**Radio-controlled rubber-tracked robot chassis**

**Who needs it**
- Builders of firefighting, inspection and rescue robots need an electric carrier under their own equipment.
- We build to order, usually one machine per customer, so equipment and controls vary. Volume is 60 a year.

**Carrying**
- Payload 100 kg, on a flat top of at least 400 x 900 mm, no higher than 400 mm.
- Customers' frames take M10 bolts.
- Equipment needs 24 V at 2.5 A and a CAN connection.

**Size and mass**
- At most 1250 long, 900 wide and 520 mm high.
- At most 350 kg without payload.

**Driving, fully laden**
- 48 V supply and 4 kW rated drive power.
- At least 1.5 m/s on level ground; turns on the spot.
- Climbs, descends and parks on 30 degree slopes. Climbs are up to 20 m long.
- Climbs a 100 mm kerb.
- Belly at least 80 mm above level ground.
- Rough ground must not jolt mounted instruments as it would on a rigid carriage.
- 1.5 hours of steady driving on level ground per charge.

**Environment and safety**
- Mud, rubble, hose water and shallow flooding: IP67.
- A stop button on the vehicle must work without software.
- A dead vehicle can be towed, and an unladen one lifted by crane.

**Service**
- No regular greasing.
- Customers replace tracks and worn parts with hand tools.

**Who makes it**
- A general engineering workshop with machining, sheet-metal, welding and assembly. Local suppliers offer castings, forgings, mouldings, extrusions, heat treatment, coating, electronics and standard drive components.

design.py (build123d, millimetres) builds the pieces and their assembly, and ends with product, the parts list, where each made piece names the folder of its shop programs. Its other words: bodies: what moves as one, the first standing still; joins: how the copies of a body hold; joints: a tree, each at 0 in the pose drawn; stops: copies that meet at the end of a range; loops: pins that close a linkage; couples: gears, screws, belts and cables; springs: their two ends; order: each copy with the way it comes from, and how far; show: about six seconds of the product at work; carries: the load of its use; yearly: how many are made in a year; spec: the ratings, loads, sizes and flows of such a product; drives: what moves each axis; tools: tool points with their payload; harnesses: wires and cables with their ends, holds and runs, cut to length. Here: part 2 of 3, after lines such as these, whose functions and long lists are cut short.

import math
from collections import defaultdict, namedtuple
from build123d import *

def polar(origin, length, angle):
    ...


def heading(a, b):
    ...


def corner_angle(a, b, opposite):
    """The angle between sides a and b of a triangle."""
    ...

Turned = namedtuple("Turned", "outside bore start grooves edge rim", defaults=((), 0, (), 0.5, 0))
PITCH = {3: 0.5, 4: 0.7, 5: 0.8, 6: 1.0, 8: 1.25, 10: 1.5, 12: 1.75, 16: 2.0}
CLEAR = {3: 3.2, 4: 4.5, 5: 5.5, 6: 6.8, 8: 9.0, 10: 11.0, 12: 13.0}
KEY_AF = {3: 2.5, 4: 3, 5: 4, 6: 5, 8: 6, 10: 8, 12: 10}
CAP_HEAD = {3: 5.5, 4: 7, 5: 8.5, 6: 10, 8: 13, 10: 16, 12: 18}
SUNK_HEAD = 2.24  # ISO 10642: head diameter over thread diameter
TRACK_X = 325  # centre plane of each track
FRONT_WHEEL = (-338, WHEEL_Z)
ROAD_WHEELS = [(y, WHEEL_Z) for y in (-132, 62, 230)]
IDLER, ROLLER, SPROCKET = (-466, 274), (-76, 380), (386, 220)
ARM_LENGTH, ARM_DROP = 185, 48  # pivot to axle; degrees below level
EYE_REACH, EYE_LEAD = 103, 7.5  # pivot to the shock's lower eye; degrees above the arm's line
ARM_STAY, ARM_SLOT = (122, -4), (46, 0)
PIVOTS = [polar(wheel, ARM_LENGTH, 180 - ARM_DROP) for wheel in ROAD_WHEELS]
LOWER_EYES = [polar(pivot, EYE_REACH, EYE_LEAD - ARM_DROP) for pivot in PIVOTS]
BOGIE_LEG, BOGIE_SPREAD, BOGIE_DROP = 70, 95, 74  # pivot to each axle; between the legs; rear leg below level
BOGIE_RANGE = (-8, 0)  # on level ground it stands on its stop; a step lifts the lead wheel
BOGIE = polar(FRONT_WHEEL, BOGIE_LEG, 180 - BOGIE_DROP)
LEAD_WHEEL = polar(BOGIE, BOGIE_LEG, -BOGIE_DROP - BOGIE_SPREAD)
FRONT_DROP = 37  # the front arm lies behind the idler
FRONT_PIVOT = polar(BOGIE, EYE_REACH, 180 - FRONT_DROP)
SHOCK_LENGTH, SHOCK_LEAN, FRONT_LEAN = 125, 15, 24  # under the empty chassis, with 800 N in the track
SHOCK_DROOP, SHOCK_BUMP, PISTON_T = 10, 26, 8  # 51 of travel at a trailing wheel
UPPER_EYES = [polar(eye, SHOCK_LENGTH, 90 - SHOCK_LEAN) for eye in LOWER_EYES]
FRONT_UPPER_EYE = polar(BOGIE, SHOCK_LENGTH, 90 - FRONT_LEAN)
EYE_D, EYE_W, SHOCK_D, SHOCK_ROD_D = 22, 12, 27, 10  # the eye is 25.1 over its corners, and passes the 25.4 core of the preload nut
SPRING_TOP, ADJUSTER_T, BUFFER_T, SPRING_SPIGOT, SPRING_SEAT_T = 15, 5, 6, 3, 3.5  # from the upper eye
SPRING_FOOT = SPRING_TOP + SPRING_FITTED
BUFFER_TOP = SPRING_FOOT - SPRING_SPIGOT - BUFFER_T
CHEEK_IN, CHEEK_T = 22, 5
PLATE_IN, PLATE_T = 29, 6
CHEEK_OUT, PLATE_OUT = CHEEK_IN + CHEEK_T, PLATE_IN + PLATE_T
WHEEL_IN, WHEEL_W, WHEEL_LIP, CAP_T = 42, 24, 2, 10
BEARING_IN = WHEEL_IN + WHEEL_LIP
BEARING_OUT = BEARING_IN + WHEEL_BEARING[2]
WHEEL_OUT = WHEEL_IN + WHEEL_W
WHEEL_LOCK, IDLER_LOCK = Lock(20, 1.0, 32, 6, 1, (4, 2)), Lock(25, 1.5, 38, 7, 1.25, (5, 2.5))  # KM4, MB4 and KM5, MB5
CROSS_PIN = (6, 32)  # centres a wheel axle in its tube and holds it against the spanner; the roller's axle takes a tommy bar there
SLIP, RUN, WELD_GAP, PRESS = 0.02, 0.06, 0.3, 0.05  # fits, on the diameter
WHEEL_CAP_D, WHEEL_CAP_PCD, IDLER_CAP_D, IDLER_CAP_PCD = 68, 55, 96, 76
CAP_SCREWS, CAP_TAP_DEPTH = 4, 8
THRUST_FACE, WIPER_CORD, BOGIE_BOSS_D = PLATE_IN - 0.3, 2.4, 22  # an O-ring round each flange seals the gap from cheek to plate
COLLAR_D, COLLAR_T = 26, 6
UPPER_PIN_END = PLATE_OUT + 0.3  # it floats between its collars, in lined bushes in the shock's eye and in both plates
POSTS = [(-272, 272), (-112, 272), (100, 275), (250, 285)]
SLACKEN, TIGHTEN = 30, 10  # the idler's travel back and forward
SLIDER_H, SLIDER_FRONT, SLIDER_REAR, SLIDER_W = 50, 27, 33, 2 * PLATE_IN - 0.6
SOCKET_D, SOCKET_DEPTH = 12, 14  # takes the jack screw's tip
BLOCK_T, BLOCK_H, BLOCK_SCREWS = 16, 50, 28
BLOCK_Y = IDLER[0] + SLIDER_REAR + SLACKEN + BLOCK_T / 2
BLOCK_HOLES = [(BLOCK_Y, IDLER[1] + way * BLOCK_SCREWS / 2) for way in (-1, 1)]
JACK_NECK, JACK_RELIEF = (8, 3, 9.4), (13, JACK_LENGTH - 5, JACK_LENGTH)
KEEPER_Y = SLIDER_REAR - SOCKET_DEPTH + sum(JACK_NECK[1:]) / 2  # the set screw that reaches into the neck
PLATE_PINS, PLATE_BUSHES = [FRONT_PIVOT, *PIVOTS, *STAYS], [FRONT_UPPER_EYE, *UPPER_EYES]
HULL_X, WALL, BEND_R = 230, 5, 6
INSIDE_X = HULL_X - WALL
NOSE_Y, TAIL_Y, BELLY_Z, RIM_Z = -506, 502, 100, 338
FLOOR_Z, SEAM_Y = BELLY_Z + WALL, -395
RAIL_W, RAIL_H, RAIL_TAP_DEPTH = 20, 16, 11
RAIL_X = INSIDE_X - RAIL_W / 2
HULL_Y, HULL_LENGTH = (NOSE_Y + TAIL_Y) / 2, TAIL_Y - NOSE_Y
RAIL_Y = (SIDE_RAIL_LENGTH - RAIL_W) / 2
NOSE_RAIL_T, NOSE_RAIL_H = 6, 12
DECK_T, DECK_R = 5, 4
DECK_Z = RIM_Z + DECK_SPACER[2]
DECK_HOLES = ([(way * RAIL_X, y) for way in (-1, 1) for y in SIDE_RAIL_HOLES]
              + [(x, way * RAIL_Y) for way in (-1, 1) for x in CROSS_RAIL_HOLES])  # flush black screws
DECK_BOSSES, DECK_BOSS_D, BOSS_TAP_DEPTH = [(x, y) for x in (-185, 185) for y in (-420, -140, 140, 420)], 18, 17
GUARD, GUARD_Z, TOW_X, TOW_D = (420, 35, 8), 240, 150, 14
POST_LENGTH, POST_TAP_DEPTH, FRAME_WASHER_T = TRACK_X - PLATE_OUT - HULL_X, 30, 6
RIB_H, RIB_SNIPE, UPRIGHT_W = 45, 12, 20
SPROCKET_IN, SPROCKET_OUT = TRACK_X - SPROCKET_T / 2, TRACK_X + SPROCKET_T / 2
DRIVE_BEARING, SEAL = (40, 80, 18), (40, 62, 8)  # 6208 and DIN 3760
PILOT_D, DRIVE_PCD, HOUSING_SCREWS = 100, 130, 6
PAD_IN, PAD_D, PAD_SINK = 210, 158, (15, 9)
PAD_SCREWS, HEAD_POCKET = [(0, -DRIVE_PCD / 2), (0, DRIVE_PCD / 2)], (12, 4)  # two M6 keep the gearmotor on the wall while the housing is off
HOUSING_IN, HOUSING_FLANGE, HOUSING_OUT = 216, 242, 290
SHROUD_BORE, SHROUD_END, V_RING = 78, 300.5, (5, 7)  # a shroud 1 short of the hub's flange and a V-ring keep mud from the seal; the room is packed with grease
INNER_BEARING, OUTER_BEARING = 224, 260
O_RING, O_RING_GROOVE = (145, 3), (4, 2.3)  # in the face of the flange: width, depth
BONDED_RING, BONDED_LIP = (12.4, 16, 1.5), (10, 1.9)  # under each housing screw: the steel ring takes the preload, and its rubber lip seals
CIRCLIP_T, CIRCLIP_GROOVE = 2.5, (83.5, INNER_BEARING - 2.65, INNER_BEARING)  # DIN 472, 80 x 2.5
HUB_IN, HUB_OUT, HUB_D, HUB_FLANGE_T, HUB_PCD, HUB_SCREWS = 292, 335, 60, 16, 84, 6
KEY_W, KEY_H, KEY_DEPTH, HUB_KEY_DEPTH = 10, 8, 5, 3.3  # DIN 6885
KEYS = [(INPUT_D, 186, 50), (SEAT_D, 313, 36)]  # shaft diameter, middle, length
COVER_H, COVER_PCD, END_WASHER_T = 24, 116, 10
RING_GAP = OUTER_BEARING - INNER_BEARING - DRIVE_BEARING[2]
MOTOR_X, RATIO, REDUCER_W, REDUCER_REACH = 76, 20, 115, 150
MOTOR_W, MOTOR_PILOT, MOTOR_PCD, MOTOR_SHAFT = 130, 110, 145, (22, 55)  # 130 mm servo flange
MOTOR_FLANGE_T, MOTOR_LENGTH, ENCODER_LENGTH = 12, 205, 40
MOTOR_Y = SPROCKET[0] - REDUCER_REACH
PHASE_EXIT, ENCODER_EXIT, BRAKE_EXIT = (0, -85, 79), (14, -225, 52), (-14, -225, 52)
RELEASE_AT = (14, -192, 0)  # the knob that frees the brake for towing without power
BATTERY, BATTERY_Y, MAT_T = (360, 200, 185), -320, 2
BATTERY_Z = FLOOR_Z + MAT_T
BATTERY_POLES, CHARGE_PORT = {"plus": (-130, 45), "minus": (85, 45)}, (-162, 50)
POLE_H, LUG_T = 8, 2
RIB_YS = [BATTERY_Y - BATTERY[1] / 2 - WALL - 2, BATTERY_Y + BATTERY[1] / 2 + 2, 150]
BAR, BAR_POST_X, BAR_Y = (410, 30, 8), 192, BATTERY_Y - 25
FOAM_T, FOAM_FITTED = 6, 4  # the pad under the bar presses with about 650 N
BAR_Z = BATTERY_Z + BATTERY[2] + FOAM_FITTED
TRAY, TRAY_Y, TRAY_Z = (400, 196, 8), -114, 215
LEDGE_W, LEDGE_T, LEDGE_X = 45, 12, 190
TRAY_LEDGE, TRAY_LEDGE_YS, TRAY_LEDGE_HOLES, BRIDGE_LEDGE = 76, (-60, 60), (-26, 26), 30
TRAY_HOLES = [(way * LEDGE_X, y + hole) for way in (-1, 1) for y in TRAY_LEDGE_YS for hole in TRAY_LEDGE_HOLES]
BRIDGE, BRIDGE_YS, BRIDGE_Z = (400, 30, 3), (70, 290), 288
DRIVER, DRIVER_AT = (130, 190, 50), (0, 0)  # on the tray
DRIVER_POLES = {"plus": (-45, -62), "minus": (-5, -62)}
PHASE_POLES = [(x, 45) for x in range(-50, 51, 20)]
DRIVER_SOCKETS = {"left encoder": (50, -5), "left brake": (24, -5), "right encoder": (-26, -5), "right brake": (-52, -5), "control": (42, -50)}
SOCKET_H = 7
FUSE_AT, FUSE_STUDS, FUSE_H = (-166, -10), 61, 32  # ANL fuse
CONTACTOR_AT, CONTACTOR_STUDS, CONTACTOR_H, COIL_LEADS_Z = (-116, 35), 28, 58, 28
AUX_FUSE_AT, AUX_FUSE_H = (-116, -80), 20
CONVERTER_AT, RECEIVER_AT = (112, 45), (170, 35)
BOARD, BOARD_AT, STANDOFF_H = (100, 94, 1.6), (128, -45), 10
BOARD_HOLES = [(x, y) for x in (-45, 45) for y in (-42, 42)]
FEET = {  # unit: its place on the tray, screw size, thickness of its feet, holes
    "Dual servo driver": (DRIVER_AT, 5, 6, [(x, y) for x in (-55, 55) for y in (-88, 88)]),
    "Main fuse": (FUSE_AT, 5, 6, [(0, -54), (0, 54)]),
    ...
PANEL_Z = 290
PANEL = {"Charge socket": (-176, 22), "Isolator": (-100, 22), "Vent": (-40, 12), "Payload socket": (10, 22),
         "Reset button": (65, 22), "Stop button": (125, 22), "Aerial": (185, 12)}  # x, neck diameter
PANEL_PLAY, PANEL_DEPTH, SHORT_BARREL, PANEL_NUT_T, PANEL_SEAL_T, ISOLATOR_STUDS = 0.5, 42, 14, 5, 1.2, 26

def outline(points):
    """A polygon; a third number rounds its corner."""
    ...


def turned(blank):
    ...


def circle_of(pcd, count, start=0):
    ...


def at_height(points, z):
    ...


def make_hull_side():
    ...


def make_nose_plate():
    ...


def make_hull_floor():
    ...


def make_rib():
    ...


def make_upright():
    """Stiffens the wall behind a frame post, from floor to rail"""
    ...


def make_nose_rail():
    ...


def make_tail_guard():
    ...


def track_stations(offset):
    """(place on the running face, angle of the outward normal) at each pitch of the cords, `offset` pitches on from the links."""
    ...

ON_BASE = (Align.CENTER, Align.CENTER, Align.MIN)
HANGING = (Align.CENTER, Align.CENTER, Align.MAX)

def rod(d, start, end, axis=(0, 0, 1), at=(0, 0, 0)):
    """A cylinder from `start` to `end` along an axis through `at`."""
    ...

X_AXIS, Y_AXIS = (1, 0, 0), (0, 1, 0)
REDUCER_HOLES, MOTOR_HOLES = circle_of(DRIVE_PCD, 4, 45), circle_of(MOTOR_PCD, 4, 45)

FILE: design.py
def make_motor_case():
    with BuildPart() as case:
        with BuildSketch(Plane.XZ):
            RectangleRounded(MOTOR_W, MOTOR_W, 8)
            with Locations(*MOTOR_HOLES):
                Circle(CLEAR[8] / 2, mode=Mode.SUBTRACT)
        extrude(amount=MOTOR_FLANGE_T)
        with BuildSketch(Plane.XZ) as stator:
            Rectangle(MOTOR_W, MOTOR_W)
            chamfer(stator.vertices(), 41)
        extrude(amount=MOTOR_LENGTH)
        add([rod(MOTOR_PILOT - RUN, 0, 5, Y_AXIS), rod(90, -MOTOR_LENGTH - ENCODER_LENGTH, 0, Y_AXIS)])
        with Locations((0, PHASE_EXIT[1], MOTOR_W / 2)):
            Box(46, 50, 26, align=(Align.CENTER, Align.MIN, Align.MIN))
        add([rod(12, 30, z, at=(x, y, 0)) for x, y, z in (ENCODER_EXIT, BRAKE_EXIT)])
        add([rod(8, 40, MOTOR_W / 2 + 12, at=RELEASE_AT), rod(14, MOTOR_W / 2 + 4, MOTOR_W / 2 + 14, at=RELEASE_AT)])
        add([rod(MOTOR_SHAFT[0] + 0.1, -MOTOR_LENGTH - 20, 5, Y_AXIS), rod(67, -140.1, -24.9, Y_AXIS)], mode=Mode.SUBTRACT)
    return case.part


def make_motor_rotor():
    with BuildPart() as rotor:
        add([rod(MOTOR_SHAFT[0], -MOTOR_LENGTH - 18, MOTOR_SHAFT[1], Y_AXIS), rod(66, -140, -25, Y_AXIS)])
        with BuildSketch(), Locations((0, 32)):
            SlotOverall(40, 6, rotation=90)
        extrude(amount=MOTOR_SHAFT[0] / 2 + 2.5)
    return rotor.part


# ================================================================ bought: electric units, each standing on z = 0
def pole(size, x, y, z, lugs=1):
    """A terminal post with its stud and nut; the first lug lies POLE_H over z."""
    nut = Pos(x, y, z + POLE_H + lugs * LUG_T) * terminal_nut(size)
    return [rod(2 * size, z, z + POLE_H, at=(x, y, 0)), rod(size, z, z + POLE_H + 12, at=(x, y, 0)), nut]


def terminal_nut(size):
    return hexagon({6: 10, 8: 13}[size], 0.8 * size)


def foot_holes(unit):
    _, size, thickness, holes = FEET[unit]
    return [rod(CLEAR[size], 0, thickness, at=(x, y, 0)) for x, y in holes]


def make_battery():
    with BuildPart() as pack:
        Box(*BATTERY, align=ON_BASE)
        fillet(pack.edges().group_by(Axis.Z)[0] + pack.edges().filter_by(Axis.Z), 8)
        for place in BATTERY_POLES.values():
            add(pole(8, *place, BATTERY[2]))
        with Locations((*CHARGE_PORT, BATTERY[2])):
            Box(24, 24, 20, align=(Align.CENTER, Align.MAX, Align.MIN))
    return pack.part


def make_dual_servo_driver():
    with BuildPart() as driver:
        Box(*DRIVER[:2], FEET["Dual servo driver"][2], align=ON_BASE)
        Box(DRIVER[0], DRIVER[1] - 30, DRIVER[2], align=ON_BASE)
        chamfer(driver.edges().group_by(Axis.Z)[-1], 2)
        for size, places in ((8, DRIVER_POLES.values()), (6, PHASE_POLES)):
            for place in places:
                add(pole(size, *place, DRIVER[2], 2 if place == DRIVER_POLES["minus"] else 1))
        with Locations(*at_height(DRIVER_SOCKETS.values(), DRIVER[2])):
            Box(20, 12, SOCKET_H, align=ON_BASE)
        add(foot_holes("Dual servo driver"), mode=Mode.SUBTRACT)
    return driver.part


def make_main_fuse():
    with BuildPart() as holder:
        Box(28, 122, FEET["Main fuse"][2], align=ON_BASE)
        Box(28, 90, FUSE_H, align=ON_BASE)
        Box(22, 32, FUSE_H + 12, align=ON_BASE)
        for way in (-1, 1):
            add(pole(8, 0, way * FUSE_STUDS / 2, FUSE_H))
        add(foot_holes("Main fuse"), mode=Mode.SUBTRACT)
    return holder.part


def make_contactor():
    with BuildPart() as contactor:
        with BuildSketch():
            SlotOverall(82, 20, rotation=90)
        extrude(amount=FEET["Contactor"][2])
        add(rod(54, 0, CONTACTOR_H))
        for way in (-1, 1):
            add(pole(8, 0, way * CONTACTOR_STUDS / 2, CONTACTOR_H, 2 if way > 0 else 1))
        add(rod(10, 0, 30, X_AXIS, (0, 0, COIL_LEADS_Z)))  # the coil's leads leave here
        add(foot_holes("Contactor"), mode=Mode.SUBTRACT)
    return contactor.part


def make_control_fuse():
    with BuildPart() as holder:
        Box(60, 16, FEET["Control fuse"][2], align=ON_BASE)
        Box(36, 16, AUX_FUSE_H, align=ON_BASE)
        Box(5, 16, AUX_FUSE_H + 8, align=ON_BASE)
        with Locations((-12, 0, AUX_FUSE_H), (12, 0, AUX_FUSE_H)):
            Box(0.8, 6.3, 8, align=ON_BASE)
        add(foot_holes("Control fuse"), mode=Mode.SUBTRACT)
    return holder.part


def make_converter():
    with BuildPart() as converter:
        Box(76, 74, FEET["Converter"][2], align=ON_BASE)
        Box(52, 74, 32, align=ON_BASE)
        with Locations((0, 0, 32)), GridLocations(7, 0, 7, 1):
            Box(4, 74, 8, align=HANGING, mode=Mode.SUBTRACT)
        add(foot_holes("Converter"), mode=Mode.SUBTRACT)
    return converter.part


def make_receiver():
    with BuildPart() as receiver:
        Box(26, 46, 15, align=ON_BASE)
        fillet(receiver.edges().filter_by(Axis.Z), 3)
    return receiver.part


def make_tie_mount():
    with BuildPart() as mount:
        Box(19, 19, 1.5, align=ON_BASE)
        Box(10, 6, 5, align=ON_BASE)
        with Locations((0, 0, 1.5)):
            Box(5, 6, 2, align=ON_BASE, mode=Mode.SUBTRACT)
    return mount.part


def make_standoff():
    with BuildPart() as standoff:
        with BuildSketch():
            RegularPolygon(5.5 / 2, 6, major_radius=False)
        extrude(amount=STANDOFF_H)
        add(rod(3, -6, 0))
        add(rod(3, STANDOFF_H - 7, STANDOFF_H), mode=Mode.SUBTRACT)
    return standoff.part


# ================================================================ bought: panel parts; z = 0 is the wall's outer face
def panel_part(name, front, depth=PANEL_DEPTH):
    """A threaded barrel through the wall, and steps (diameter, height) outside; the first presses the gasket."""
    with BuildPart() as part:
        add([rod(PANEL[name][1], -depth, 0), *[rod(d, 0, height) for d, height in front]])
    return part.part


def make_stop_button():
    with BuildPart() as button:
        add(panel_part("Stop button", [(30, 5), (20, 12)]))
        add(rod(40, 10, 20))
        fillet(button.edges().sort_by(Axis.Z)[-1], 6)
    return button.part


def make_reset_button():
    return panel_part("Reset button", [(30, 4), (20, 6)])


def make_isolator():
    """Its body lies inside the wall, and its nut outside."""
    with BuildPart() as switch:
        add([rod(46, -PANEL_DEPTH, -WALL), rod(PANEL["Isolator"][1], -WALL, 7)])
        Box(5, 19, 20, align=ON_BASE)
        with Locations(*[Pos(way * ISOLATOR_STUDS / 2, 0, POLE_H - PANEL_DEPTH) * Rot(180, 0, 0) for way in (-1, 1)]):
            add(pole(8, 0, 0, 0))
    return switch.part


def make_charge_socket():
    return panel_part("Charge socket", [(30, 3), (27, 16)])


def make_payload_socket():
    return panel_part("Payload socket", [(30, 3), (25, 14)])


def make_vent():
    return panel_part("Vent", [(17, 7)], SHORT_BARREL)


def make_aerial():
    with BuildPart() as aerial:
        add(panel_part("Aerial", [(46, 16)], SHORT_BARREL))
        fillet(aerial.edges().sort_by(Axis.Z)[-1], 8)
    return aerial.part


# ================================================================ bought: standard parts
def ring(bore, d, width, edge=0):
    with BuildPart() as piece:
        with BuildSketch():
            Circle(d / 2)
            Circle(bore / 2, mode=Mode.SUBTRACT)
        extrude(amount=width)
        if edge:
            chamfer(piece.edges().filter_by(GeomType.CIRCLE), edge)
    return piece.part


def race_d(bearing):
    return round(bearing[0] + 0.32 * (bearing[1] - bearing[0]), 1)


def inner_ring(bearing):
    return ring(bearing[0], race_d(bearing), bearing[2], 0.6)


def outer_ring(bearing):
    return ring(race_d(bearing) + 0.1, bearing[1], bearing[2], 0.6)


def o_ring(bore, cord):
    with BuildPart() as seal:
        Torus((bore + cord) / 2, cord / 2)
    return seal.part


def make_bonded_seal_lip():
    (d, _, ring_t), (bore, lip_t) = BONDED_RING, BONDED_LIP
    with BuildPart() as lip:
        with BuildSketch(Plane.XY.offset(ring_t / 2)):
            Circle(d / 2)
            Circle(bore / 2, mode=Mode.SUBTRACT)
        extrude(amount=lip_t / 2, both=True)
    return lip.part


def make_v_ring():
    """Its lip bears on z = 0, and its body is stretched over the hub."""
    r, (section, width) = HUB_D / 2 - 1, V_RING
    profile = outline([(r, width), (r, 2.8), (r + section - 0.6, -0.2), (r + section, 0.4), (r + 1.5, 3), (r + section, 3), (r + section, width)])
    with BuildPart() as seal:
        revolve(Plane.XZ * profile, Axis.Z)
    return seal.part


def flanged_bush(size):
    """Its thrust face lies at z = 0."""
    return turned(Turned([(size.d, -size.flange_t), (size.flange_d, 0)], [(size.bore, 0)], -size.length, edge=0.3))


def tab_washer(lock):
    """Its tongue lies in the axle's keyway, and one tab is bent up into a slot of the nut."""
    with BuildPart() as washer:
        add(ring(lock.thread, lock.d, lock.washer_t))
        with Locations((lock.thread / 2, 0)):
            Box(2 * (lock.keyway[1] - 0.5), lock.keyway[0] - 0.2, lock.washer_t, align=ON_BASE)
        with Locations((lock.d / 2 - 1, 0)):
            Box(lock.washer_t, 3.8, lock.washer_t + 3, align=ON_BASE)
    return washer.part


def make_circlip():
    with BuildPart() as clip:
        add(ring(71, CIRCLIP_GROOVE[0], CIRCLIP_T))
        Box(CIRCLIP_GROOVE[0], 16, 10, align=(Align.MIN, Align.CENTER, Align.CENTER), mode=Mode.SUBTRACT)
    return clip.part


def key(length):
    with BuildPart() as piece:
        with BuildSketch(Plane.YZ):
            SlotOverall(length, KEY_W, rotation=90)
        extrude(amount=KEY_H)
    return piece.part


def socket_screw(head, size, length, af):
    """`head`: its half section from the shank up to the top."""
    top = head[-1][1]
    section = Plane.XZ * outline([(0, -length), (size * 0.4, -length), (size / 2, size * 0.1 - length), *head, (0, top)])
    with BuildPart() as screw:
        revolve(section, Axis.Z)
        with BuildSketch(Plane.XY.offset(top)):
            RegularPolygon(af / 2, 6, major_radius=False)
        extrude(amount=-0.42 * size, mode=Mode.SUBTRACT)
    return screw.part


def cap_screw(size, length):
    r = CAP_HEAD[size] / 2
    return socket_screw([(size / 2, 0), (r, 0), (r, 0.9 * size), (r - 0.1 * size, size)], size, length, KEY_AF[size])


def sunk_screw(size, length):
    r = SUNK_HEAD * size / 2
    return socket_screw([(size / 2, size / 2 - r), (r, 0)], size, length, {4: 2.5, 5: 3, 6: 4, 8: 5}[size])


def button_screw(size, length):
    r, height = 0.875 * size, 0.55 * size
    return socket_screw([(size / 2, 0), (r, 0), (r, 0.2 * height), (0.8 * r, 0.7 * height), (0.5 * r, height)], size, length, {6: 4, 8: 5}[size])


def set_screw(size, length):
    return socket_screw([(size / 2, 0)], size, length, size / 2)


def panel_seal(bore, d):
    """1.5 thick, and squeezed by a fifth when fitted."""
    with BuildPart() as seal:
        with BuildSketch(Plane.XY.offset(PANEL_SEAL_T / 2)):
            Circle(d / 2)
            Circle(bore / 2, mode=Mode.SUBTRACT)
        extrude(amount=1.5 / 2, both=True)
    return seal.part


def panel_nut(size, af):
    with BuildPart() as nut:
        add(hexagon(af, PANEL_NUT_T))
        Hole(size / 2)
    return nut.part


def hexagon(af, height):
    with BuildPart() as head:
        Cylinder(af / math.sqrt(3) + 0.01, height, align=ON_BASE)
        chamfer(head.edges().filter_by(GeomType.CIRCLE), 0.06 * af)
        with BuildSketch():
            RegularPolygon(af / 2, 6, major_radius=False)
        extrude(amount=height, mode=Mode.INTERSECT)
    return head.part


def hex_bolt(size, length):
    with BuildPart() as bolt:
        add([hexagon(1.5 * size, 0.625 * size), rod(size, -length, 0)])
        chamfer(bolt.edges().sort_by(Axis.Z)[0], 0.6)
    return bolt.part


def hex_nut(size, height):
    with BuildPart() as nut:
        add(hexagon(1.5 * size, height))
        Hole(size / 2)
    return nut.part


# ================================================================ where each copy stands, what it moves with, and its step of assembly
# Every screw and nut outside the electrics is set with medium-strength thread locker.
PLACES, BODIES = defaultdict(list), {"hull": []}
JOINS, JOINTS, STOPS, LOOPS, COUPLES, SPRINGS, DRIVES = ([] for _ in range(7))
SIDES = {1: "left", -1: "right"}
UP, AFT, FORE = (0, 0, 1), (0, 1, 0), (0, -1, 0)


def fit(piece, place, body="hull"):
    """Adds a copy, and gives its name."""
    PLACES[piece].append(place)
    name = f"{piece}-{len(PLACES[piece])}"
    BODIES.setdefault(body, []).append(name)
    return name


def join(how, first, *others):
    JOINS.extend([other, first, how] for other in others)


def put(copies, way=None, travel=40):
    step = {"put": [copies] if isinstance(copies, str) else list(copies)}
    return step | {"from": way, "travel": travel} if way else step


def group(name, steps):
    return {"group": name, "steps": steps}


def outward(way):
    return (way, 0, 0)


def across(x, point, way=1, turn=0):
    """At (x, y, z) with the piece's z along way * x, and its x `turn` degrees up from the product's y."""
    return Location(Plane((x, *point), x_dir=(0, *polar((0, 0), 1, turn)), z_dir=outward(way)))


def beside(side, way, distance, point, turn=0):
    """As across, `distance` from the centre plane of that side's track."""
    return across(side * TRACK_X + way * distance, point, way, turn)


def plate_pair(piece, side, inside, thickness, point, turn, body):
    """Two like plates, one each side of the track's centre plane: the one toward -x, then the other."""
    return [fit(piece, across(side * TRACK_X + x, point, 1, turn), body) for x in (-inside - thickness, inside)]


def hinge(name, on, side, point, **more):
    JOINTS.append({"name": name, "type": "hinge", "on": on, "moves": name, "at": (side * TRACK_X, *point), "axis": X_AXIS, **more})


def lay_hull():
    """MIG-welded watertight in a jig, its rim dressed flat, and annealed at 600 C; the drive seats are masked for coating."""
    floor, nose = fit("Hull floor", Pos()), fit("Nose plate", Pos())
    join("weld", floor, nose)
    steps, walls, rails = [put(floor), put(nose, FORE)], [], []
    for side in SIDES:
        wall = fit("Hull side", across(INSIDE_X if side > 0 else -HULL_X, (0, 0)))
        posts = [fit("Frame post", across(side * HULL_X, point, side)) for point in POSTS]
        rail_copy = fit("Side rail", Pos(side * RAIL_X, HULL_Y, RIM_Z - RAIL_H / 2))
        ledge_at = [("Tray ledge", TRAY_Y + y, TRAY_Z - TRAY[2]) for y in TRAY_LEDGE_YS] + [("Bridge ledge", y, BRIDGE_Z) for y in BRIDGE_YS]
        ledges = [fit(piece, Pos(side * (INSIDE_X - LEDGE_W / 2), y, z - LEDGE_T / 2) * Rot(0, 0, 90 - 90 * side)) for piece, y, z in ledge_at]
        uprights = [fit("Upright", Pos(side * (INSIDE_X - UPRIGHT_W / 2), y, FLOOR_Z) * Rot(0, 0, 90 - 90 * side)) for y, _ in POSTS]
        join("weld", wall, floor, nose, rail_copy, *posts, *ledges, *uprights)
        for plate in (floor, rail_copy):
            join("weld", plate, *uprights)
        name = f"{SIDES[side]} wall"
        steps += [group(name, [put(wall), put([rail_copy, *ledges], outward(-side)), put(uprights, outward(-side)),
                               put(posts, outward(side))]), put("@" + name, outward(side), 80)]
        walls.append(wall)
        rails.append(rail_copy)
    ribs = [fit("Rib", Pos(0, y + WALL, FLOOR_Z) * Rot(90, 0, 0)) for y in RIB_YS]
    ends = [fit("Cross rail", Pos(0, HULL_Y + way * RAIL_Y, RIM_Z - RAIL_H / 2) * Rot(0, 0, 90)) for way in (-1, 1)]
    lip = fit("Nose rail", Pos(0, NOSE_Y - NOSE_RAIL_T / 2, DECK_Z - NOSE_RAIL_H / 2))
    for rib, plate in zip(ribs, (nose, floor, floor)):
        join("weld", rib, plate, *walls)
    for end, plate in zip(ends, (nose, floor)):
        join("weld", end, plate, *rails)
        join("weld", plate, *rails)
    join("weld", lip, nose, *walls)
    guard = fit("Tail guard", Pos(0, TAIL_Y + GUARD[1] / 2, GUARD_Z))
    nose_guard = fit("Tail guard", Pos(0, NOSE_Y - GUARD[1] / 2, GUARD_Z) * Rot(0, 0, 180))
    join("weld", floor, guard)
    join("weld", nose, nose_guard)
    return steps[:2] + [put(ribs, UP, 60)] + steps[2:] + [put(ends, UP), put(lip, FORE), put(guard, AFT), put(nose_guard, FORE)]


def lay_drive(side):
    word, out, back = SIDES[side], outward(side), outward(-side)
    sprocket_body, rotor_body = f"{word} sprocket", f"{word} rotor"
    phase = min(track_stations(0.5), key=lambda station: -station[0][0])[1]  # a tooth stands between each two bars

    def on_axis(x, turn=0):
        return across(side * x, SPROCKET, side, turn)

    def round_axis(piece, x, pcd, count, start=0, turn=0, body="hull"):
        return [fit(piece, on_axis(x, turn) * Pos(*p), body) for p in circle_of(pcd, count, start)]

    # motor and reducer
    at_reducer, at_motor = Pos(side * MOTOR_X, *SPROCKET) * Rot(0, 90 - 90 * side, 0), Pos(side * MOTOR_X, MOTOR_Y, SPROCKET[1])
    case, output = fit("Reducer case", at_reducer), fit("Reducer output", at_reducer * Rot(side * phase, 0, 0), sprocket_body)
    pinion = fit("Reducer input", Pos(side * MOTOR_X, *SPROCKET), rotor_body)
    motor, rotor = fit("Motor case", at_motor), fit("Motor rotor", at_motor, rotor_body)
    motor_screws = [fit("Drive screw", at_motor * Pos(x, -MOTOR_FLANGE_T, z) * Rot(90, 0, 0)) for x, z in MOTOR_HOLES]
    join("clamp", pinion, rotor)
    steps = [group(f"{word} gearmotor", [put([case, output, pinion]), put([motor, rotor], FORE, 70), put(motor_screws, FORE), put(fit("Drive pad", on_axis(0)), out),
                                         put(round_axis("Reducer screw", INSIDE_X - PAD_SINK[1], DRIVE_PCD, 4, 45), out)]),
             {"put": [f"@{word} gearmotor"], "path": [(-side * (RAIL_W + 1), 0, 0), (0, 0, 220)]},
             put([fit("Stay screw", on_axis(HULL_X) * Pos(*p)) for p in PAD_SCREWS], out)]

    # bearing cartridge
    housing, shaft = fit("Drive housing", on_axis(0)), fit("Drive shaft", on_axis(0, phase), sprocket_body)
    bearings = [[fit("Drive bearing inner", on_axis(x), sprocket_body), fit("Drive bearing outer", on_axis(x))] for x in (INNER_BEARING, OUTER_BEARING)]
    keys = [fit(piece, on_axis(middle, phase) * Pos(d / 2 - KEY_DEPTH, 0), sprocket_body) for piece, (d, middle, _) in zip(("Input key", "Hub key"), KEYS)]
    seal, clip = fit("Shaft seal", on_axis(HOUSING_OUT - SEAL[2])), fit("Circlip", on_axis(INNER_BEARING - CIRCLIP_T))
    face_seal = fit("O-ring", on_axis(HULL_X + O_RING_GROOVE[1] / 2))
    spacer = fit("Bearing spacer", on_axis(OUTER_BEARING - RING_GAP))
    radial = (0, *polar((0, 0), 1, phase))
    join("press", shaft, *[inner for inner, _ in bearings])
    join("press", housing, seal)
    steps += [group(f"{word} cartridge", [put(housing), group(f"{word} shaft", [put(shaft), put(bearings[0], back, 100), put(spacer, out, 110), put(bearings[1], out, 90)]),
                                          put(f"@{word} shaft", back, 130), put(clip, back, 80), put(seal, out, 70), put(face_seal, back, 80),
                                          put(keys[0], radial, 80), {"put": [keys[1]], "path": [tuple(KEY_H * v for v in radial), outward(side * 60)]}]),
              put(f"@{word} cartridge", out, 90),
              put([copy for piece in ("Bonded seal ring", "Bonded seal lip") for copy in round_axis(piece, HOUSING_FLANGE, DRIVE_PCD, HOUSING_SCREWS)], out),
              put(round_axis("Housing screw", HOUSING_FLANGE + BONDED_RING[2], DRIVE_PCD, HOUSING_SCREWS), out)]

    hub, wheel = fit("Sprocket hub", on_axis(0, phase), sprocket_body), fit("Sprocket", on_axis(SPROCKET_IN, phase), sprocket_body)
    v_ring = fit("V-ring", on_axis(HOUSING_OUT), sprocket_body)
    join("press", hub, shaft, v_ring)
    steps += [group(f"{word} hub", [put(hub), put(v_ring, back)]), put(f"@{word} hub", out, 60),  # warmed to 120 C, and drawn home by the shaft's thread
              put(fit("End washer", on_axis(HUB_OUT), sprocket_body), out),
              put(fit("End bolt", on_axis(HUB_OUT + END_WASHER_T), sprocket_body), out)]  # to 45 N m
    closing = [put(round_axis("Sprocket screw", SPROCKET_OUT, HUB_PCD, HUB_SCREWS, 0, phase, sprocket_body), out),
               put(fit("Sprocket cover", on_axis(SPROCKET_OUT, phase), sprocket_body), out),
               put(round_axis("Cover screw", SPROCKET_OUT + COVER_H, COVER_PCD, CAP_SCREWS, 45, phase, sprocket_body), out, 50)]
    hinge(sprocket_body, "hull", side, SPROCKET)
    JOINTS.append({"name": rotor_body, "type": "hinge", "on": "hull", "moves": rotor_body, "at": (side * MOTOR_X, MOTOR_Y, SPROCKET[1]), "axis": Y_AXIS})
    COUPLES.append({"follows": rotor_body, "drive": sprocket_body, "ratio": side * RATIO, "between": [pinion, output], "unit": True})
    # 6.4 N m x 20 x 0.9, and the driver allows twice that; a laden climb of 30 degrees takes 131, and the brake holds 200, within the reducer's 260.
    # The rated speed is 1.8 m/s at the track; level ground takes a sixth of the torque, and the motor then reaches 2 m/s at 3333 rpm.
    DRIVES.append({"joint": sprocket_body, "by": [motor, rotor], "rated": 115, "peak": 230, "speed": 900, "brake": True})
    return steps, wheel, closing


def lay_collar(side, way, distance, point, body="hull"):
    """The collar and screw on one end of a pin."""
    return fit("Pin collar", beside(side, way, distance, point), body), fit("Collar screw", beside(side, way, distance + COLLAR_T, point), body)


def collar_steps(pairs, way):
    return [put(copies, outward(way)) for copies in zip(*pairs)]


def lay_wheels(side, name, on, point, kind, running):
    """The two discs of one axle, each with its bearing, nut and cap; `running` gathers their joints. Gives the steps of the inner one, and of the outer."""
    disc_piece, pcd, lock = ("Idler wheel", IDLER_CAP_PCD, IDLER_LOCK) if kind == "Idler" else ("Road wheel", WHEEL_CAP_PCD, WHEEL_LOCK)
    steps = []
    for way in (-side, side):
        body = f"{name} {'outer' if way == side else 'inner'}"
        disc = fit(disc_piece, beside(side, way, WHEEL_IN, point), body)
        inner, outer = (fit(f"{kind} bearing {part}", beside(side, way, BEARING_IN, point), owner) for part, owner in (("inner", on), ("outer", body)))
        washer = fit(f"{kind} tab washer", beside(side, way, BEARING_OUT, point), on)
        nut = fit(f"{kind} nut", beside(side, way, BEARING_OUT + lock.washer_t, point), on)
        cap = fit(f"{kind} cap", beside(side, way, WHEEL_OUT, point), body)
        screws = [fit("Cap screw", beside(side, way, WHEEL_OUT + CAP_T, point) * Pos(*p), body) for p in circle_of(pcd, CAP_SCREWS, 45)]
        join("press", disc, outer)
        hinge(body, on, side, point)
        running.append((body, disc))
        steps.append([group(body, [put(disc), put([inner, outer], outward(way))]),
                      *[put(copies, outward(way)) for copies in ("@" + body, washer, nut, cap, screws)]])
    return steps


def lay_axle(side, point, body):
    """Steps: a wheel axle is greased, slid into its tube and pinned."""
    axle = fit("Wheel axle", beside(side, 1, 0, point), body)
    cross_pin = fit("Axle pin", Pos(side * TRACK_X, point[0] - CROSS_PIN[1] / 2, point[1]) * Rot(-90, 0, 0), body)
    join("press", axle, cross_pin)
    return [put(axle, outward(side), 130), put(cross_pin, FORE if point == LEAD_WHEEL else AFT)]


def lay_bush(side, way, kind, boss, point, body):
    """Steps: a flanged bush is pressed in, and its wiper is laid round the flange."""
    bush = fit(f"{kind} bush", beside(side, way, THRUST_FACE, point), body)
    wiper = fit(f"{kind} wiper", beside(side, way, (CHEEK_OUT + PLATE_IN) / 2, point), body)
    join("press", boss, bush)
    return [put(bush, outward(way)), put(wiper, outward(way))]


def lay_arm(side, name, cheek, pivot, drop):
    """Two cheeks welded to the boss, and its bushes: the steps of welding, the steps after it, and the cheeks."""
    boss = fit("Pivot boss", beside(side, 1, 0, pivot), name)
    cheeks = plate_pair(cheek, side, CHEEK_IN, CHEEK_T, pivot, -drop, name)
    join("weld", boss, *cheeks)
    pressing = [step for way in (-1, 1) for step in lay_bush(side, way, "Pivot", boss, pivot, name)]
    return [put(cheeks[0]), put(boss, X_AXIS), put(cheeks[1], X_AXIS)], pressing, cheeks


def lay_shock(side, arm, pivot, lower, upper, pin_body, spring_piece):
    """The coil-over shock of one arm and its two pins. Fully out, it stops droop; its buffer stops bump."""
    cylinder_body, rod_body = arm.replace("arm", "shock"), arm.replace("arm", "shock rod")
    down = (0, *polar((0, 0), 1, heading(upper, lower)))
    up, at = tuple(-v for v in down), Location(Plane((side * TRACK_X, *upper), x_dir=X_AXIS, z_dir=down))
    cylinder, piston = fit("Shock body", at, cylinder_body), fit("Shock rod", at, rod_body)
    buffer = fit("Shock buffer", at * Pos(0, 0, BUFFER_TOP), rod_body)
    spring = fit(spring_piece, at * Pos(0, 0, SPRING_TOP), rod_body)
    adjuster = fit("Preload nut", at * Pos(0, 0, SPRING_TOP - ADJUSTER_T), cylinder_body)
    join("rests", piston, spring)  # its own preload keeps it on its seat; the nut is set on the bench
    span = math.dist(pivot, upper)
    stroke = [-SHOCK_DROOP, SHOCK_BUMP]
    droop, bump = (round(corner_angle(EYE_REACH, span, SHOCK_LENGTH) - corner_angle(EYE_REACH, span, SHOCK_LENGTH - s), 2) for s in stroke)
    hinge(arm, "hull", side, pivot, range=[droop, bump], holds_by="load")  # the ground moves it against its spring
    hinge(cylinder_body, "hull", side, upper)
    JOINTS.append({"name": rod_body, "type": "slide", "on": cylinder_body, "moves": rod_body, "at": (side * TRACK_X, *upper), "axis": up, "range": stroke})
    LOOPS.append({"between": [rod_body, pin_body], "at": (side * TRACK_X, *lower), "axis": X_AXIS})
    STOPS.extend([{"joint": arm, "at": droop, "between": [piston, cylinder]}, {"joint": arm, "at": bump, "between": [buffer, cylinder]}])
    ends = [tuple((at * Pos(0, 0, z)).position) for z in (SPRING_TOP, SPRING_FOOT)]
    SPRINGS.append({"copy": spring, "from": [cylinder_body, ends[0]], "to": [rod_body, ends[1]]})

    liners = [fit("Eye bush", beside(side, 1, -EYE_W / 2, point), body) for point, body in ((upper, cylinder_body), (lower, rod_body))]
    for eye, liner in zip((cylinder, piston), liners):
        join("press", eye, liner)
    lower_sleeve, *lower_pin = ("Short sleeve", "Short shock pin", CHEEK_OUT) if pin_body == arm else ("Bogie sleeve", "Bogie pin", PLATE_OUT)
    eyes = [("Long sleeve", upper, cylinder_body), (lower_sleeve, lower, pin_body)]
    sleeves = [put([fit(piece, beside(side, way, EYE_W / 2 + 0.1, point), body) for piece, point, body in eyes], outward(way)) for way in (-1, 1)]
    unit = group(cylinder_body, [put([cylinder, piston, buffer]), put(liners, X_AXIS), put(spring, up, 130), put(adjuster, up), *sleeves])
    return [unit, put("@" + cylinder_body, up, 60)], lay_pin(side, *lower_pin, lower, pin_body), lay_pin(side, "Long shock pin", UPPER_PIN_END, upper, cylinder_body)


def lay_pin(side, piece, reach, point, body):
    steps = [put(fit(piece, beside(side, 1, 0, point), body), outward(side), 90)]
    return steps + [step for way in (-1, 1) for step in collar_steps([lay_collar(side, way, reach, point, body)], way)]


def lay_front_station(side, running):
    """The short arm with its bogie: the arm's group, the steps once the frame is shut, and the wheels."""
    arm, bogie = f"{SIDES[side]} arm 1", f"{SIDES[side]} bogie"
    welding, pressing, cheeks = lay_arm(side, arm, "Front cheek", FRONT_PIVOT, FRONT_DROP)
    for way, cheek in zip((-1, 1), cheeks):
        boss = fit("Bogie boss", beside(side, way, 0, BOGIE), arm)
        join("weld", cheek, boss)  # a fillet of 3.5 on the cheek's inner face; the wiper lies on the outer one
        welding.append({"put": [boss], "path": [(-way * 8, 0, 0), (0, 60, 0)]})
        pressing += lay_bush(side, way, "Bogie", boss, BOGIE, arm)
    shock, lower_pin, upper_pin = lay_shock(side, arm, FRONT_PIVOT, BOGIE, FRONT_UPPER_EYE, bogie, "End spring")
    hinge(bogie, arm, side, BOGIE, range=BOGIE_RANGE, holds_by="load")
    plates, tubes, axles, wheels = plate_pair("Bogie plate", side, PLATE_IN, PLATE_T, BOGIE, 0, bogie), [], [], []
    for name, point, stop in (("lead wheel", LEAD_WHEEL, BOGIE_RANGE[1]), ("wheel 1", FRONT_WHEEL, BOGIE_RANGE[0])):
        tube = fit("Bogie tube", beside(side, 1, 0, point), bogie)
        join("weld", tube, *plates)
        tubes.append(tube)
        STOPS.append({"joint": bogie, "at": stop, "between": [tube, cheeks[0]]})
        axles += lay_axle(side, point, bogie)
        wheels.append(lay_wheels(side, f"{SIDES[side]} {name}", bogie, point, "Wheel", running))
    rocker = [group(bogie, [put(plates[0]), put(tubes, X_AXIS), put(plates[1], X_AXIS)]),
              put("@" + bogie, (0, *polar((0, 0), 1, -BOGIE_DROP - BOGIE_SPREAD / 2)), 100)]
    return group(arm, welding + pressing + shock + rocker + lower_pin + axles), upper_pin, wheels

def lay_station(side, k, running):
    """A trailing arm with its wheel."""
    arm, pivot, point = f"{SIDES[side]} arm {k + 2}", PIVOTS[k], ROAD_WHEELS[k]
    welding, pressing, cheeks = lay_arm(side, arm, "Arm cheek", pivot, ARM_DROP)
    tube = fit("Axle tube", beside(side, 1, 0, point), arm)
    join("weld", tube, *cheeks)
    welding.insert(2, put(tube, X_AXIS))
    stay = polar(pivot, math.hypot(*ARM_STAY), heading((0, 0), ARM_STAY) - ARM_DROP)
    pressing += [put(fit("Arm stay", beside(side, 1, 0, stay), arm), FORE, 60),
                 *[put(fit("Stay screw", beside(side, way, CHEEK_OUT, stay), arm), outward(way)) for way in (-1, 1)]]
    shock, lower_pin, upper_pin = lay_shock(side, arm, pivot, LOWER_EYES[k], UPPER_EYES[k], arm, "End spring" if point == ROAD_WHEELS[-1] else "Shock spring")
    wheels = [lay_wheels(side, f"{SIDES[side]} wheel {k + 2}", arm, point, "Wheel", running)]
    return group(arm, welding + pressing + lay_axle(side, point, arm) + shock + lower_pin), upper_pin, wheels


def lay_tensioner(side, running):
    """The jack screw moves the idler's slider both ways, and a nut locks it"""
    slide, jack = f"{SIDES[side]} tensioner", f"{SIDES[side]} jack screw"
    slider, axle = (fit(piece, beside(side, 1, 0, IDLER), slide) for piece in ("Idler slider", "Idler axle"))
    block = fit("Tension block", beside(side, 1, 0, (BLOCK_Y, IDLER[1])))
    tip = (side * TRACK_X, IDLER[0] + SLIDER_REAR - SOCKET_DEPTH, IDLER[1])
    screw = fit("Jack screw", Pos(*tip) * Rot(-90, 0, 0), jack)
    nut = fit("Lock nut", Pos(side * TRACK_X, BLOCK_Y + BLOCK_T / 2, IDLER[1]) * Rot(-90, 0, 0))  # slackened before the screw turns
    keeper = fit("Keeper screw", Pos(side * TRACK_X, IDLER[0] + KEEPER_Y, IDLER[1] + JACK_NECK[0] / 2 + 20.2), slide)
    join("press", slider, axle)
    turns = 360 / PITCH[16]
    JOINTS.extend([{"name": jack, "type": "screw", "on": "hull", "moves": jack, "at": (side * TRACK_X, BLOCK_Y, IDLER[1]), "axis": AFT,
                    "pitch": PITCH[16], "range": [-TIGHTEN * turns, SLACKEN * turns]},
                   {"name": slide, "type": "slide", "on": "hull", "moves": slide, "at": (side * TRACK_X, *IDLER), "axis": AFT, "range": [-TIGHTEN, SLACKEN]}])
    LOOPS.append({"between": [slide, jack], "at": (tip[0], IDLER[0] + KEEPER_Y, tip[2]), "axis": AFT})
    STOPS.extend([{"joint": jack, "at": -TIGHTEN * turns, "between": [screw, nut]}, {"joint": jack, "at": SLACKEN * turns, "between": [slider, block]}])
    unit = group(slide, [put(slider), put(axle, X_AXIS, 110), group(jack, [put(screw), put(nut, FORE, 80), put(block, FORE, 80)]),
                         put("@" + jack, AFT), put(keeper, UP)])
    return unit, lay_wheels(side, f"{SIDES[side]} idler", slide, IDLER, "Idler", running)


def lay_side_frame(side, sprocket, closing):
    """Built on the bench on its inner plate, then bolted to the hull's posts. With the idler drawn back, the track slides on sideways
    with the sprocket lying in it; the outer discs follow, and the jack screw then tensions it."""
    word, out, running = SIDES[side], outward(side), []
    inner_plate, outer_plate = plate_pair("Side plate", side, PLATE_IN, PLATE_T, (0, 0), 0, "hull")[::side]
    pins = [fit("Pivot pin", beside(side, 1, 0, point)) for point in PLATE_PINS]
    spacers = [fit("Frame spacer", beside(side, 1, 0, point)) for point in POSTS]
    roller = fit("Roller axle", beside(side, 1, 0, ROLLER))
    stations = [lay_front_station(side, running), *[lay_station(side, k, running) for k in range(len(PIVOTS))]]
    tensioner, idler_wheels = lay_tensioner(side, running)

    def screws(way):
        return [*collar_steps([lay_collar(side, way, PLATE_OUT, point) for point in PLATE_PINS], way),
                put([fit("Block screw", beside(side, way, PLATE_OUT, point)) for point in BLOCK_HOLES], outward(way))]

    def bushed(plate, way):
        bushes = [fit("Plate bush", beside(side, way, PLATE_IN, point)) for point in PLATE_BUSHES]
        join("press", plate, *bushes)
        return [put(plate), put(bushes, outward(way))]

    steps = [*bushed(inner_plate, -side), put([*pins, *spacers, roller], out, 60)]
    for unit in [tensioner] + [arm for arm, _, _ in stations]:
        steps += [unit, put("@" + unit["group"], out, 120)]
    steps += [*screws(-side), group(f"{word} outer plate", bushed(outer_plate, side)), put(f"@{word} outer plate", out, 60), *screws(side)]
    wheels = [pair for _, _, pairs in stations for pair in pairs] + [idler_wheels, lay_wheels(side, f"{word} roller", "hull", ROLLER, "Wheel", running)]
    steps += [step for _, pinning, _ in stations for step in pinning] + [step for inner, _ in wheels for step in inner]

    track = fit("Track", Pos(side * TRACK_X, 0, 0))
    COUPLES.extend({"follows": joint, "drive": f"{word} sprocket", "between": [disc, sprocket], "belt": track} for joint, disc in running)
    return [group(f"{word} frame", steps), put(f"@{word} frame", out, 130),
            put([fit("Frame washer", beside(side, side, PLATE_OUT, point)) for point in POSTS], out),
            put([fit("Frame bolt", beside(side, side, PLATE_OUT + FRAME_WASHER_T, point)) for point in POSTS], out, 110),
            group(f"{word} track", [put(sprocket), {"put": [track], "in_place": "wound"}]), put(f"@{word} track", out, 160),
            *closing, *[step for _, outer in wheels for step in outer]]


def on_tray(unit, point=(0, 0), z=0):
    return (unit[0] + point[0], TRAY_Y + unit[1] + point[1], TRAY_Z + z)


TIE_MOUNTS = [("Dual servo driver-1", on_tray(DRIVER_AT, (-DRIVER[0] / 2, -40), 28), outward(-1)),
              *[("Dual servo driver-1", on_tray(DRIVER_AT, (x, 15 - DRIVER[1] / 2), 28), FORE) for x in (-35, 35)],
              ("Converter-1", on_tray(CONVERTER_AT, (26, 24), 22), outward(1)), ("Upright-6", (UPRIGHT_W - INSIDE_X, POSTS[1][0], 290), outward(1))]


def panel_shift(name):
    """How far its seal holds a panel part out from the wall."""
    return -PANEL_SEAL_T if name == "Isolator" else PANEL_SEAL_T


def lay_panel():
    """The controls in the tail"""
    steps = []
    for name, (x, neck) in PANEL.items():
        wall, from_inside = Pos(x, TAIL_Y, PANEL_Z) * Rot(-90, 0, 0), name == "Isolator"
        seal = fit(f"{name} seal" if name in ("Aerial", "Isolator") else f"Panel seal {neck}", wall * Pos(0, 0, -WALL - PANEL_SEAL_T if from_inside else 0))
        part = fit(name, wall * Pos(0, 0, panel_shift(name)))
        nut = fit(f"Panel nut M{neck}", wall * Pos(0, 0, 0 if from_inside else -WALL - PANEL_NUT_T))
        if from_inside:
            steps += [*[{"put": [copy], "path": [(0, -50, 0), (0, 0, 120)]} for copy in (seal, part)], put(nut, AFT)]
        else:
            steps += [put(seal, AFT), put(part, AFT, 50), put(nut, FORE)]
    return steps


def lay_electrics():
    """All of this lies under the deck"""
    posts = [fit("Battery post", Pos(way * BAR_POST_X, BAR_Y, FLOOR_Z)) for way in SIDES]
    join("weld", "Hull floor-1", *posts)
    bar, pad = fit("Battery bar", Pos(0, BAR_Y, BAR_Z)), fit("Battery pad", Pos(0, BAR_Y, BAR_Z - FOAM_T))
    mat = fit("Battery mat", Pos(0, BATTERY_Y, FLOOR_Z))
    join("glue", bar, pad)
    join("glue", "Hull floor-1", mat)
    steps = [put(mat, UP, 250), put(fit("Battery", Pos(0, BATTERY_Y, BATTERY_Z)), UP, 250),
             group("clamp bar", [put(pad), put(bar, UP)]), put("@clamp bar", UP, 60),
             put([fit("Block screw", Pos(way * BAR_POST_X, BAR_Y, BAR_Z + BAR[2])) for way in SIDES], UP, 70)]

    tray, receiver = fit("Tray", Pos(0, TRAY_Y, TRAY_Z - TRAY[2])), fit("Receiver", Pos(*on_tray(RECEIVER_AT)))
    join("glue", tray, receiver)  # double-sided foam tape
    steps += [group("tray", [
        put(tray), put([receiver, *[fit(name, Pos(*on_tray(at))) for name, (at, *_) in FEET.items()]], UP),
        put([fit("Unit screw", Pos(*on_tray(at, hole, thickness))) for at, _, thickness, holes in FEET.values() for hole in holes], UP, 90),
        put([fit("Standoff", Pos(*on_tray(BOARD_AT, hole))) for hole in BOARD_HOLES], UP),
        put(fit("Control board", Pos(*on_tray(BOARD_AT, z=STANDOFF_H))), UP),
        put([fit("Board screw", Pos(*on_tray(BOARD_AT, hole, STANDOFF_H + BOARD[2]))) for hole in BOARD_HOLES], UP)]),
        put("@tray", UP, 150), put([fit("Cable bridge", Pos(0, y, BRIDGE_Z)) for y in BRIDGE_YS], UP, 70)]
    for host, at, way in TIE_MOUNTS:
        mount = fit("Tie mount", Location(Plane(at, x_dir=(way[1], -way[0], 0), z_dir=way)))
        join("glue", host, mount)
        steps.append({"put": [mount], "path": [tuple(Vector(way) * 8), (0, 0, 140)]})
    seats = [on_tray(hole) for hole in TRAY_HOLES] + [(way * LEDGE_X, y, BRIDGE_Z + BRIDGE[2]) for way in SIDES for y in BRIDGE_YS]
    return [put(posts, UP, 250)], steps + [put([fit("Tray screw", Pos(*seat)) for seat in seats], UP, 150)]


def lay_deck():
    deck, bosses = fit("Deck", Pos(0, HULL_Y, DECK_Z)), [fit("Deck boss", Pos(x, HULL_Y + y, DECK_Z)) for x, y in DECK_BOSSES]
    join("weld", deck, *bosses)  # sealed all round from below
    return [put(fit("Deck gasket", Pos(0, HULL_Y, RIM_Z)), UP, 150),
            put([fit("Deck spacer", Pos(x, HULL_Y + y, RIM_Z)) for x, y in DECK_HOLES], UP),
            group("lid", [put(deck), put(bosses, (0, 0, -1))]), put("@lid", UP, 150),
            put([fit("Deck screw", Pos(x, HULL_Y + y, DECK_Z + DECK_T)) for x, y in DECK_HOLES], UP)]


def lay_out():
    hull = lay_hull()
    drives = {side: lay_drive(side) for side in SIDES}
    frames = [step for side in SIDES for step in lay_side_frame(side, *drives[side][1:])]
    battery_posts, electrics = lay_electrics()
    return hull + battery_posts + lay_panel() + [step for steps, *_ in drives.values() for step in steps] + frames + electrics + lay_deck()


ORDER = lay_out()


def copies(piece, shape):
    return [place * shape for place in PLACES[piece]]


# ================================================================ wiring
# 48 V, 92 A (200 A peak): battery > 125 A fuse > isolator > contactor > dual driver, in 25 mm2 ("Battery plus" to "Battery minus").
# 48 V, 3 A: the contactor's live stud > 5 A fuse > board J1 > converter (J2), and through relay K3 and a resistor to the driver's precharge input (J4).
# 24 V, 5.5 A: converter > board J2 > 3 A fuse > the board's 5 V and 3.3 V regulators, the driver's logic (J4), the lamp and the stop button (J5);
# and > 4 A resetting fuse > payload socket (J8, 3 A), which also has the CAN bus for a host computer.
# RUN, 24 V: stop button > reset button, held by relay K1. It feeds the driver's enable input (J4), which the controller can also withdraw.
# SAFE, 24 V, 2 A: contactor coil (J3), precharge relay and brake supply (J4), through relay K2, which falls about a second after RUN.
# So the stop button has the driver brake the motors, then cuts their power and drops the brakes, without software; only the reset button restarts.
# Each motor, 46 A (92 A peak): its driver channel, in 10 mm2. Its brake, 0.8 A, and encoder, 5 V: the driver's sockets.
# 5 V, 0.1 A: board J6 > receiver, whose coax goes to the aerial. Charge socket, 10 A: the battery's fused charge port.
# The charger stops at 90%, which leaves room for what the motors feed back downhill.
def lug(copy, size, at, out):
    return {"on": copy, "by": f"ring M{size}", "at": at, "out": out, "row": UP}


def end(copy, by, at, out, **more):
    return {"on": copy, "by": by, "at": at, "out": out, "row": X_AXIS, **more}


def board_plug(ref):
    return {"board": "Control board-1", "ref": ref}


def bridge_ties(x, d, count=2):
    return {f"t{k}": {"tie": f"Cable bridge-{k}", "at": (x, y, BRIDGE_Z + BRIDGE[2] + d / 2 + 0.2), "along": AFT} for k, y in enumerate(BRIDGE_YS[:count], 1)}


def mount_tie(k, d=6):
    _, at, way = TIE_MOUNTS[k - 1]
    return {"tie": f"Tie mount-{k}", "at": tuple(Vector(at) + Vector(way) * (5.2 + d / 2)), "along": (-way[1], way[0], 0)}


def behind_panel(name, offset=0, depth=PANEL_DEPTH):
    return (PANEL[name][0] + offset, TAIL_Y + panel_shift(name) - depth, PANEL_Z)


def harness(name, ends, holds, runs, **conductors):
    return {"name": name, "after": "Tray screw-1", "ends": ends, "holds": holds, "runs": runs, **conductors}


def battery_cable(name, net, a, b, run, holds=None, colour="red"):
    return harness(name, {"a": a, "b": b}, holds or {}, [["a", *run, "b"]], wires=[[net, "a.1", "b.1", f"25 mm2 silicone {colour}", 92]])


def power_harnesses():
    def battery(name):
        x, y = BATTERY_POLES[name]
        return lug("Battery-1", 8, (x, BATTERY_Y + y, BATTERY_Z + BATTERY[2] + POLE_H), AFT)

    def fuse(way):
        return lug("Main fuse-1", 8, on_tray(FUSE_AT, (0, way * FUSE_STUDS / 2), FUSE_H + POLE_H), (0, way, 0))

    def isolator(way):
        return lug("Isolator-1", 8, behind_panel("Isolator", way * ISOLATOR_STUDS / 2), outward(way)) | {"row": FORE}

    def contactor(way):
        return lug("Contactor-1", 8, on_tray(CONTACTOR_AT, (0, way * CONTACTOR_STUDS / 2), CONTACTOR_H + POLE_H), (0, way, 0))

    def driver(name, out):
        return lug("Dual servo driver-1", 8, on_tray(DRIVER_AT, DRIVER_POLES[name], DRIVER[2] + POLE_H), out)

    port = end("Battery-1", "XT60", (CHARGE_PORT[0], BATTERY_Y + CHARGE_PORT[1], BATTERY_Z + BATTERY[2] + 10), AFT)
    return [battery_cable("Battery plus", "BAT+", battery("plus"), fuse(-1), [130]),
            battery_cable("Fuse to isolator", "FUSED+", fuse(1), isolator(-1), [160, "t1", 224, "t2", 195], bridge_ties(-144, 9)),
            battery_cable("Isolator to contactor", "SWITCHED+", contactor(1), isolator(1), [126, "t1", 224, "t2", 210], bridge_ties(-120, 9)),
            battery_cable("Contactor to driver", "BUS+", contactor(-1), driver("plus", outward(-1)), [107]),
            battery_cable("Battery minus", "GND", battery("minus"), driver("minus", X_AXIS), [140], colour="black"),
            harness("Charge", {"pack": port, "socket": end("Charge socket-1", "solder", behind_panel("Charge socket"), FORE, pitch=8)},
                    bridge_ties(-168, 8.3) | {"m": mount_tie(5, 8.3)}, [["pack", 155, "m", 189, "t1", 224, "t2", 172, "socket"]],
                    cables=[{"kind": "2x2.5 cable", "d": 8.3, "from": "pack", "to": "socket",
                             "cores": [["CHARGE+", "1", "1", "red", 10], ["CHARGE-", "2", "2", "black", 10]]}])]


def motor_harnesses(side):
    word, motor = SIDES[side], f"Motor case-{1 if side > 0 else 2}"

    def lead(point, out, **more):
        return end(motor, "lead", (side * MOTOR_X + point[0], MOTOR_Y + point[1], SPROCKET[1] + point[2]), out, **more)

    def socket(name, plug):
        return end("Dual servo driver-1", plug, on_tray(DRIVER_AT, DRIVER_SOCKETS[f"{word} {name}"], DRIVER[2] + SOCKET_H), UP, keyed=f"sleeve marked {word}")

    poles = dict(zip("UVW", PHASE_POLES[3:] if side > 0 else PHASE_POLES[:3]))
    lugs = {phase: lug("Dual servo driver-1", 6, on_tray(DRIVER_AT, at, DRIVER[2] + POLE_H), AFT) for phase, at in poles.items()}
    fork = {"at": (side * 32, 5, 293), "along": AFT}
    signals = zip(("5V", "0V", "A", "B", "HU", "HV", "HW", "TEMP"), ("red", "black", "green", "yellow", "brown", "grey", "white", "blue"))
    return [harness(f"{word} motor", lugs | {"motor": lead(PHASE_EXIT, FORE, pitch=8)}, bridge_ties(side * 48, 14, 1) | {"y": fork},
                    [["U", 72, "y"], ["V", 68, "y"], ["W", 72, "y"], ["y", 70, "t1", 90, "motor"]],
                    wires=[[f"{word} {phase}", f"{phase}.1", f"motor.{k}", f"10 mm2 silicone {colour}", 46]
                           for k, (phase, colour) in enumerate(zip(poles, ("yellow", "green", "blue")), 1)]),
            harness(f"{word} encoder", {"motor": lead(ENCODER_EXIT, UP), "driver": socket("encoder", "Micro-Fit 2x4")}, {}, [["motor", 195, "driver"]],
                    cables=[{"kind": "8x0.14 screened cable", "d": 5.4, "from": "motor", "to": "driver",
                             "cores": [[f"{word} {net}", str(k), str(k), colour, 0.1] for k, (net, colour) in enumerate(signals, 1)]}]),
            harness(f"{word} brake", {"motor": lead(BRAKE_EXIT, UP), "driver": socket("brake", "Micro-Fit 2x1")}, {}, [["motor", 175, "driver"]],
                    cables=[{"kind": "2x0.5 cable", "d": 5, "from": "motor", "to": "driver",
                             "cores": [[f"{word} BRAKE+", "1", "1", "brown", 0.8], [f"{word} BRAKE-", "2", "2", "blue", 0.8]]}])]


def control_harnesses():
    def tab(way):
        return end("Control fuse-1", "spade 6.3", on_tray(AUX_FUSE_AT, (way * 12, 0), AUX_FUSE_H + 8), UP, row=Y_AXIS)

    second_lug = POLE_H + LUG_T
    live = lug("Contactor-1", 8, on_tray(CONTACTOR_AT, (0, CONTACTOR_STUDS / 2), CONTACTOR_H + second_lug), outward(-1))
    ground = lug("Dual servo driver-1", 8, on_tray(DRIVER_AT, DRIVER_POLES["minus"], DRIVER[2] + second_lug), (0.6, -0.8, 0))
    coil = end("Contactor-1", "lead", on_tray(CONTACTOR_AT, (30, 0), COIL_LEADS_Z), X_AXIS, row=UP)
    control = end("Dual servo driver-1", "JST XH 7", on_tray(DRIVER_AT, DRIVER_SOCKETS["control"], DRIVER[2] + SOCKET_H), UP)
    buttons = {name: end(f"{piece}-1", "screw", behind_panel(piece), FORE, pitch=pitch) for name, piece, pitch in (("stop", "Stop button", 10), ("reset", "Reset button", 5))}
    return [harness("Control feed", {"live": live, "fuse": tab(-1)}, {}, [["live", 165, "fuse"]],
                    wires=[["SWITCHED+", "live.1", "fuse.1", "2.5 mm2 silicone red", 3]]),
            harness("Control supply", {"fuse": tab(1), "ground": ground, "coil": coil, "supply": board_plug("J1"), "switch": board_plug("J3")},
                    {f"m{k}": mount_tie(k) for k in (1, 2, 3)},
                    [["coil", 90, "m1", 85, "m2", 73, "m3", 70, "supply"], ["fuse", 85, "m2"], ["m3", 90, "switch"], ["supply", 115, "ground"]],
                    wires=[["+48V", "fuse.1", "supply.1", "0.75 mm2 red", 3], ["GND", "ground.1", "supply.2", "0.75 mm2 black", 3],
                           ["SAFE", "switch.1", "coil.1", "AWG22 orange", 0.2], ["COIL", "switch.2", "coil.2", "AWG22 grey", 0.2]]),
            harness("Converter", {"unit": end("Converter-1", "lead", on_tray(CONVERTER_AT, (0, -20), 32), UP), "board": board_plug("J2")}, {}, [["unit", 70, "board"]],
                    wires=[[net, f"unit.{k}", f"board.{k}", f"0.75 mm2 {colour}", amps]
                           for k, (net, colour, amps) in enumerate((("+48V", "red", 3), ("GND", "black", 3), ("+24V", "yellow", 5.5), ("GND", "black", 5.5)), 1)]),
            harness("Driver control", {"board": board_plug("J4"), "driver": control}, {}, [{"via": ["board", 100, "driver"], "cover": "twisted"}],
                    wires=[[net, f"board.{k}", f"driver.{k}", f"AWG22 {colour}", amps] for k, (net, colour, amps) in enumerate(
                        (("PRE", "red", 0.1), ("SAFE", "orange", 1.6), ("FUSED24", "brown", 0.2), ("GND", "black", 1.8),
                         ("ENABLE", "white", 0.01), ("CANH", "yellow", 0.05), ("CANL", "green", 0.05)), 1)]),
            harness("Buttons", {"board": board_plug("J5")} | buttons, bridge_ties(144, 7) | {"m": mount_tie(4, 7), "y": {"at": (110, 380, 294), "along": AFT}},
                    [{"via": ["board", 108, "m", 132, "t1", 224, "t2", 102, "y"], "cover": "braid"}, ["y", 85, "stop"], ["y", 100, "reset"]],
                    wires=[[net, f"board.{k}", to, f"0.5 mm2 {colour}", 0.05] for k, (net, to, colour) in enumerate(
                        (("FUSED24", "stop.1", "yellow"), ("ARMED", "stop.2", "orange"), ("ARMED", "reset.1", "orange"),
                         ("RUN", "reset.2", "white"), ("FUSED24", "reset.3", "yellow"), ("LAMP", "reset.4", "grey")), 1)]),
            harness("Payload", {"board": board_plug("J8"), "socket": end("Payload socket-1", "solder", behind_panel("Payload socket"), FORE, pitch=4)},
                    bridge_ties(120, 6.2), [["board", 230, "t1", 224, "t2", 220, "socket"]],
                    cables=[{"kind": "4x0.5 screened cable", "d": 6.2, "from": "board", "to": "socket",
                             "cores": [[net, str(k), str(k), colour, amps] for k, (net, colour, amps) in enumerate(
                                 (("AUX24", "red", 3), ("GND", "black", 3), ("CANH", "white", 0.05), ("CANL", "blue", 0.05)), 1)]}]),
            harness("Receiver", {"board": board_plug("J6"), "radio": end("Receiver-1", "Dupont 3", on_tray(RECEIVER_AT, (0, -15), 15), UP)}, {},
                    [{"via": ["board", 60, "radio"], "cover": "twisted"}],
                    wires=[[net, f"board.{k}", f"radio.{k}", f"AWG24 {colour}", 0.1]
                           for k, (net, colour) in enumerate((("GND", "brown"), ("+5V", "red"), ("SBUS", "orange")), 1)]),
            harness("Aerial", {"radio": end("Receiver-1", "SMA", on_tray(RECEIVER_AT, (0, 23), 8), AFT),
                               "aerial": end("Aerial-1", "lead", behind_panel("Aerial", depth=SHORT_BARREL), FORE)},
                    bridge_ties(168, 2.8), [["radio", 160, (168, 25, 294), "t1", 224, "t2", 202, "aerial"]], cables=[{"kind": "coax", "d": 2.8, "from": "radio", "to": "aerial"}])]


HARNESSES = power_harnesses() + motor_harnesses(1) + motor_harnesses(-1) + control_harnesses()


if __name__ == "__main__":
    assembly = Compound(children=[
        *copies("Hull floor", make_hull_floor()),  # Hull floor
        *copies("Nose plate", make_nose_plate()),  # Nose plate
        *copies("Nose rail", make_nose_rail()),  # Nose rail
        *copies("Tail guard", make_tail_guard()),  # Tail guard
        *copies("Hull side", make_hull_side()),  # Hull side
        *copies("Rib", make_rib()),  # Rib
        *copies("Upright", make_upright()),  # Upright
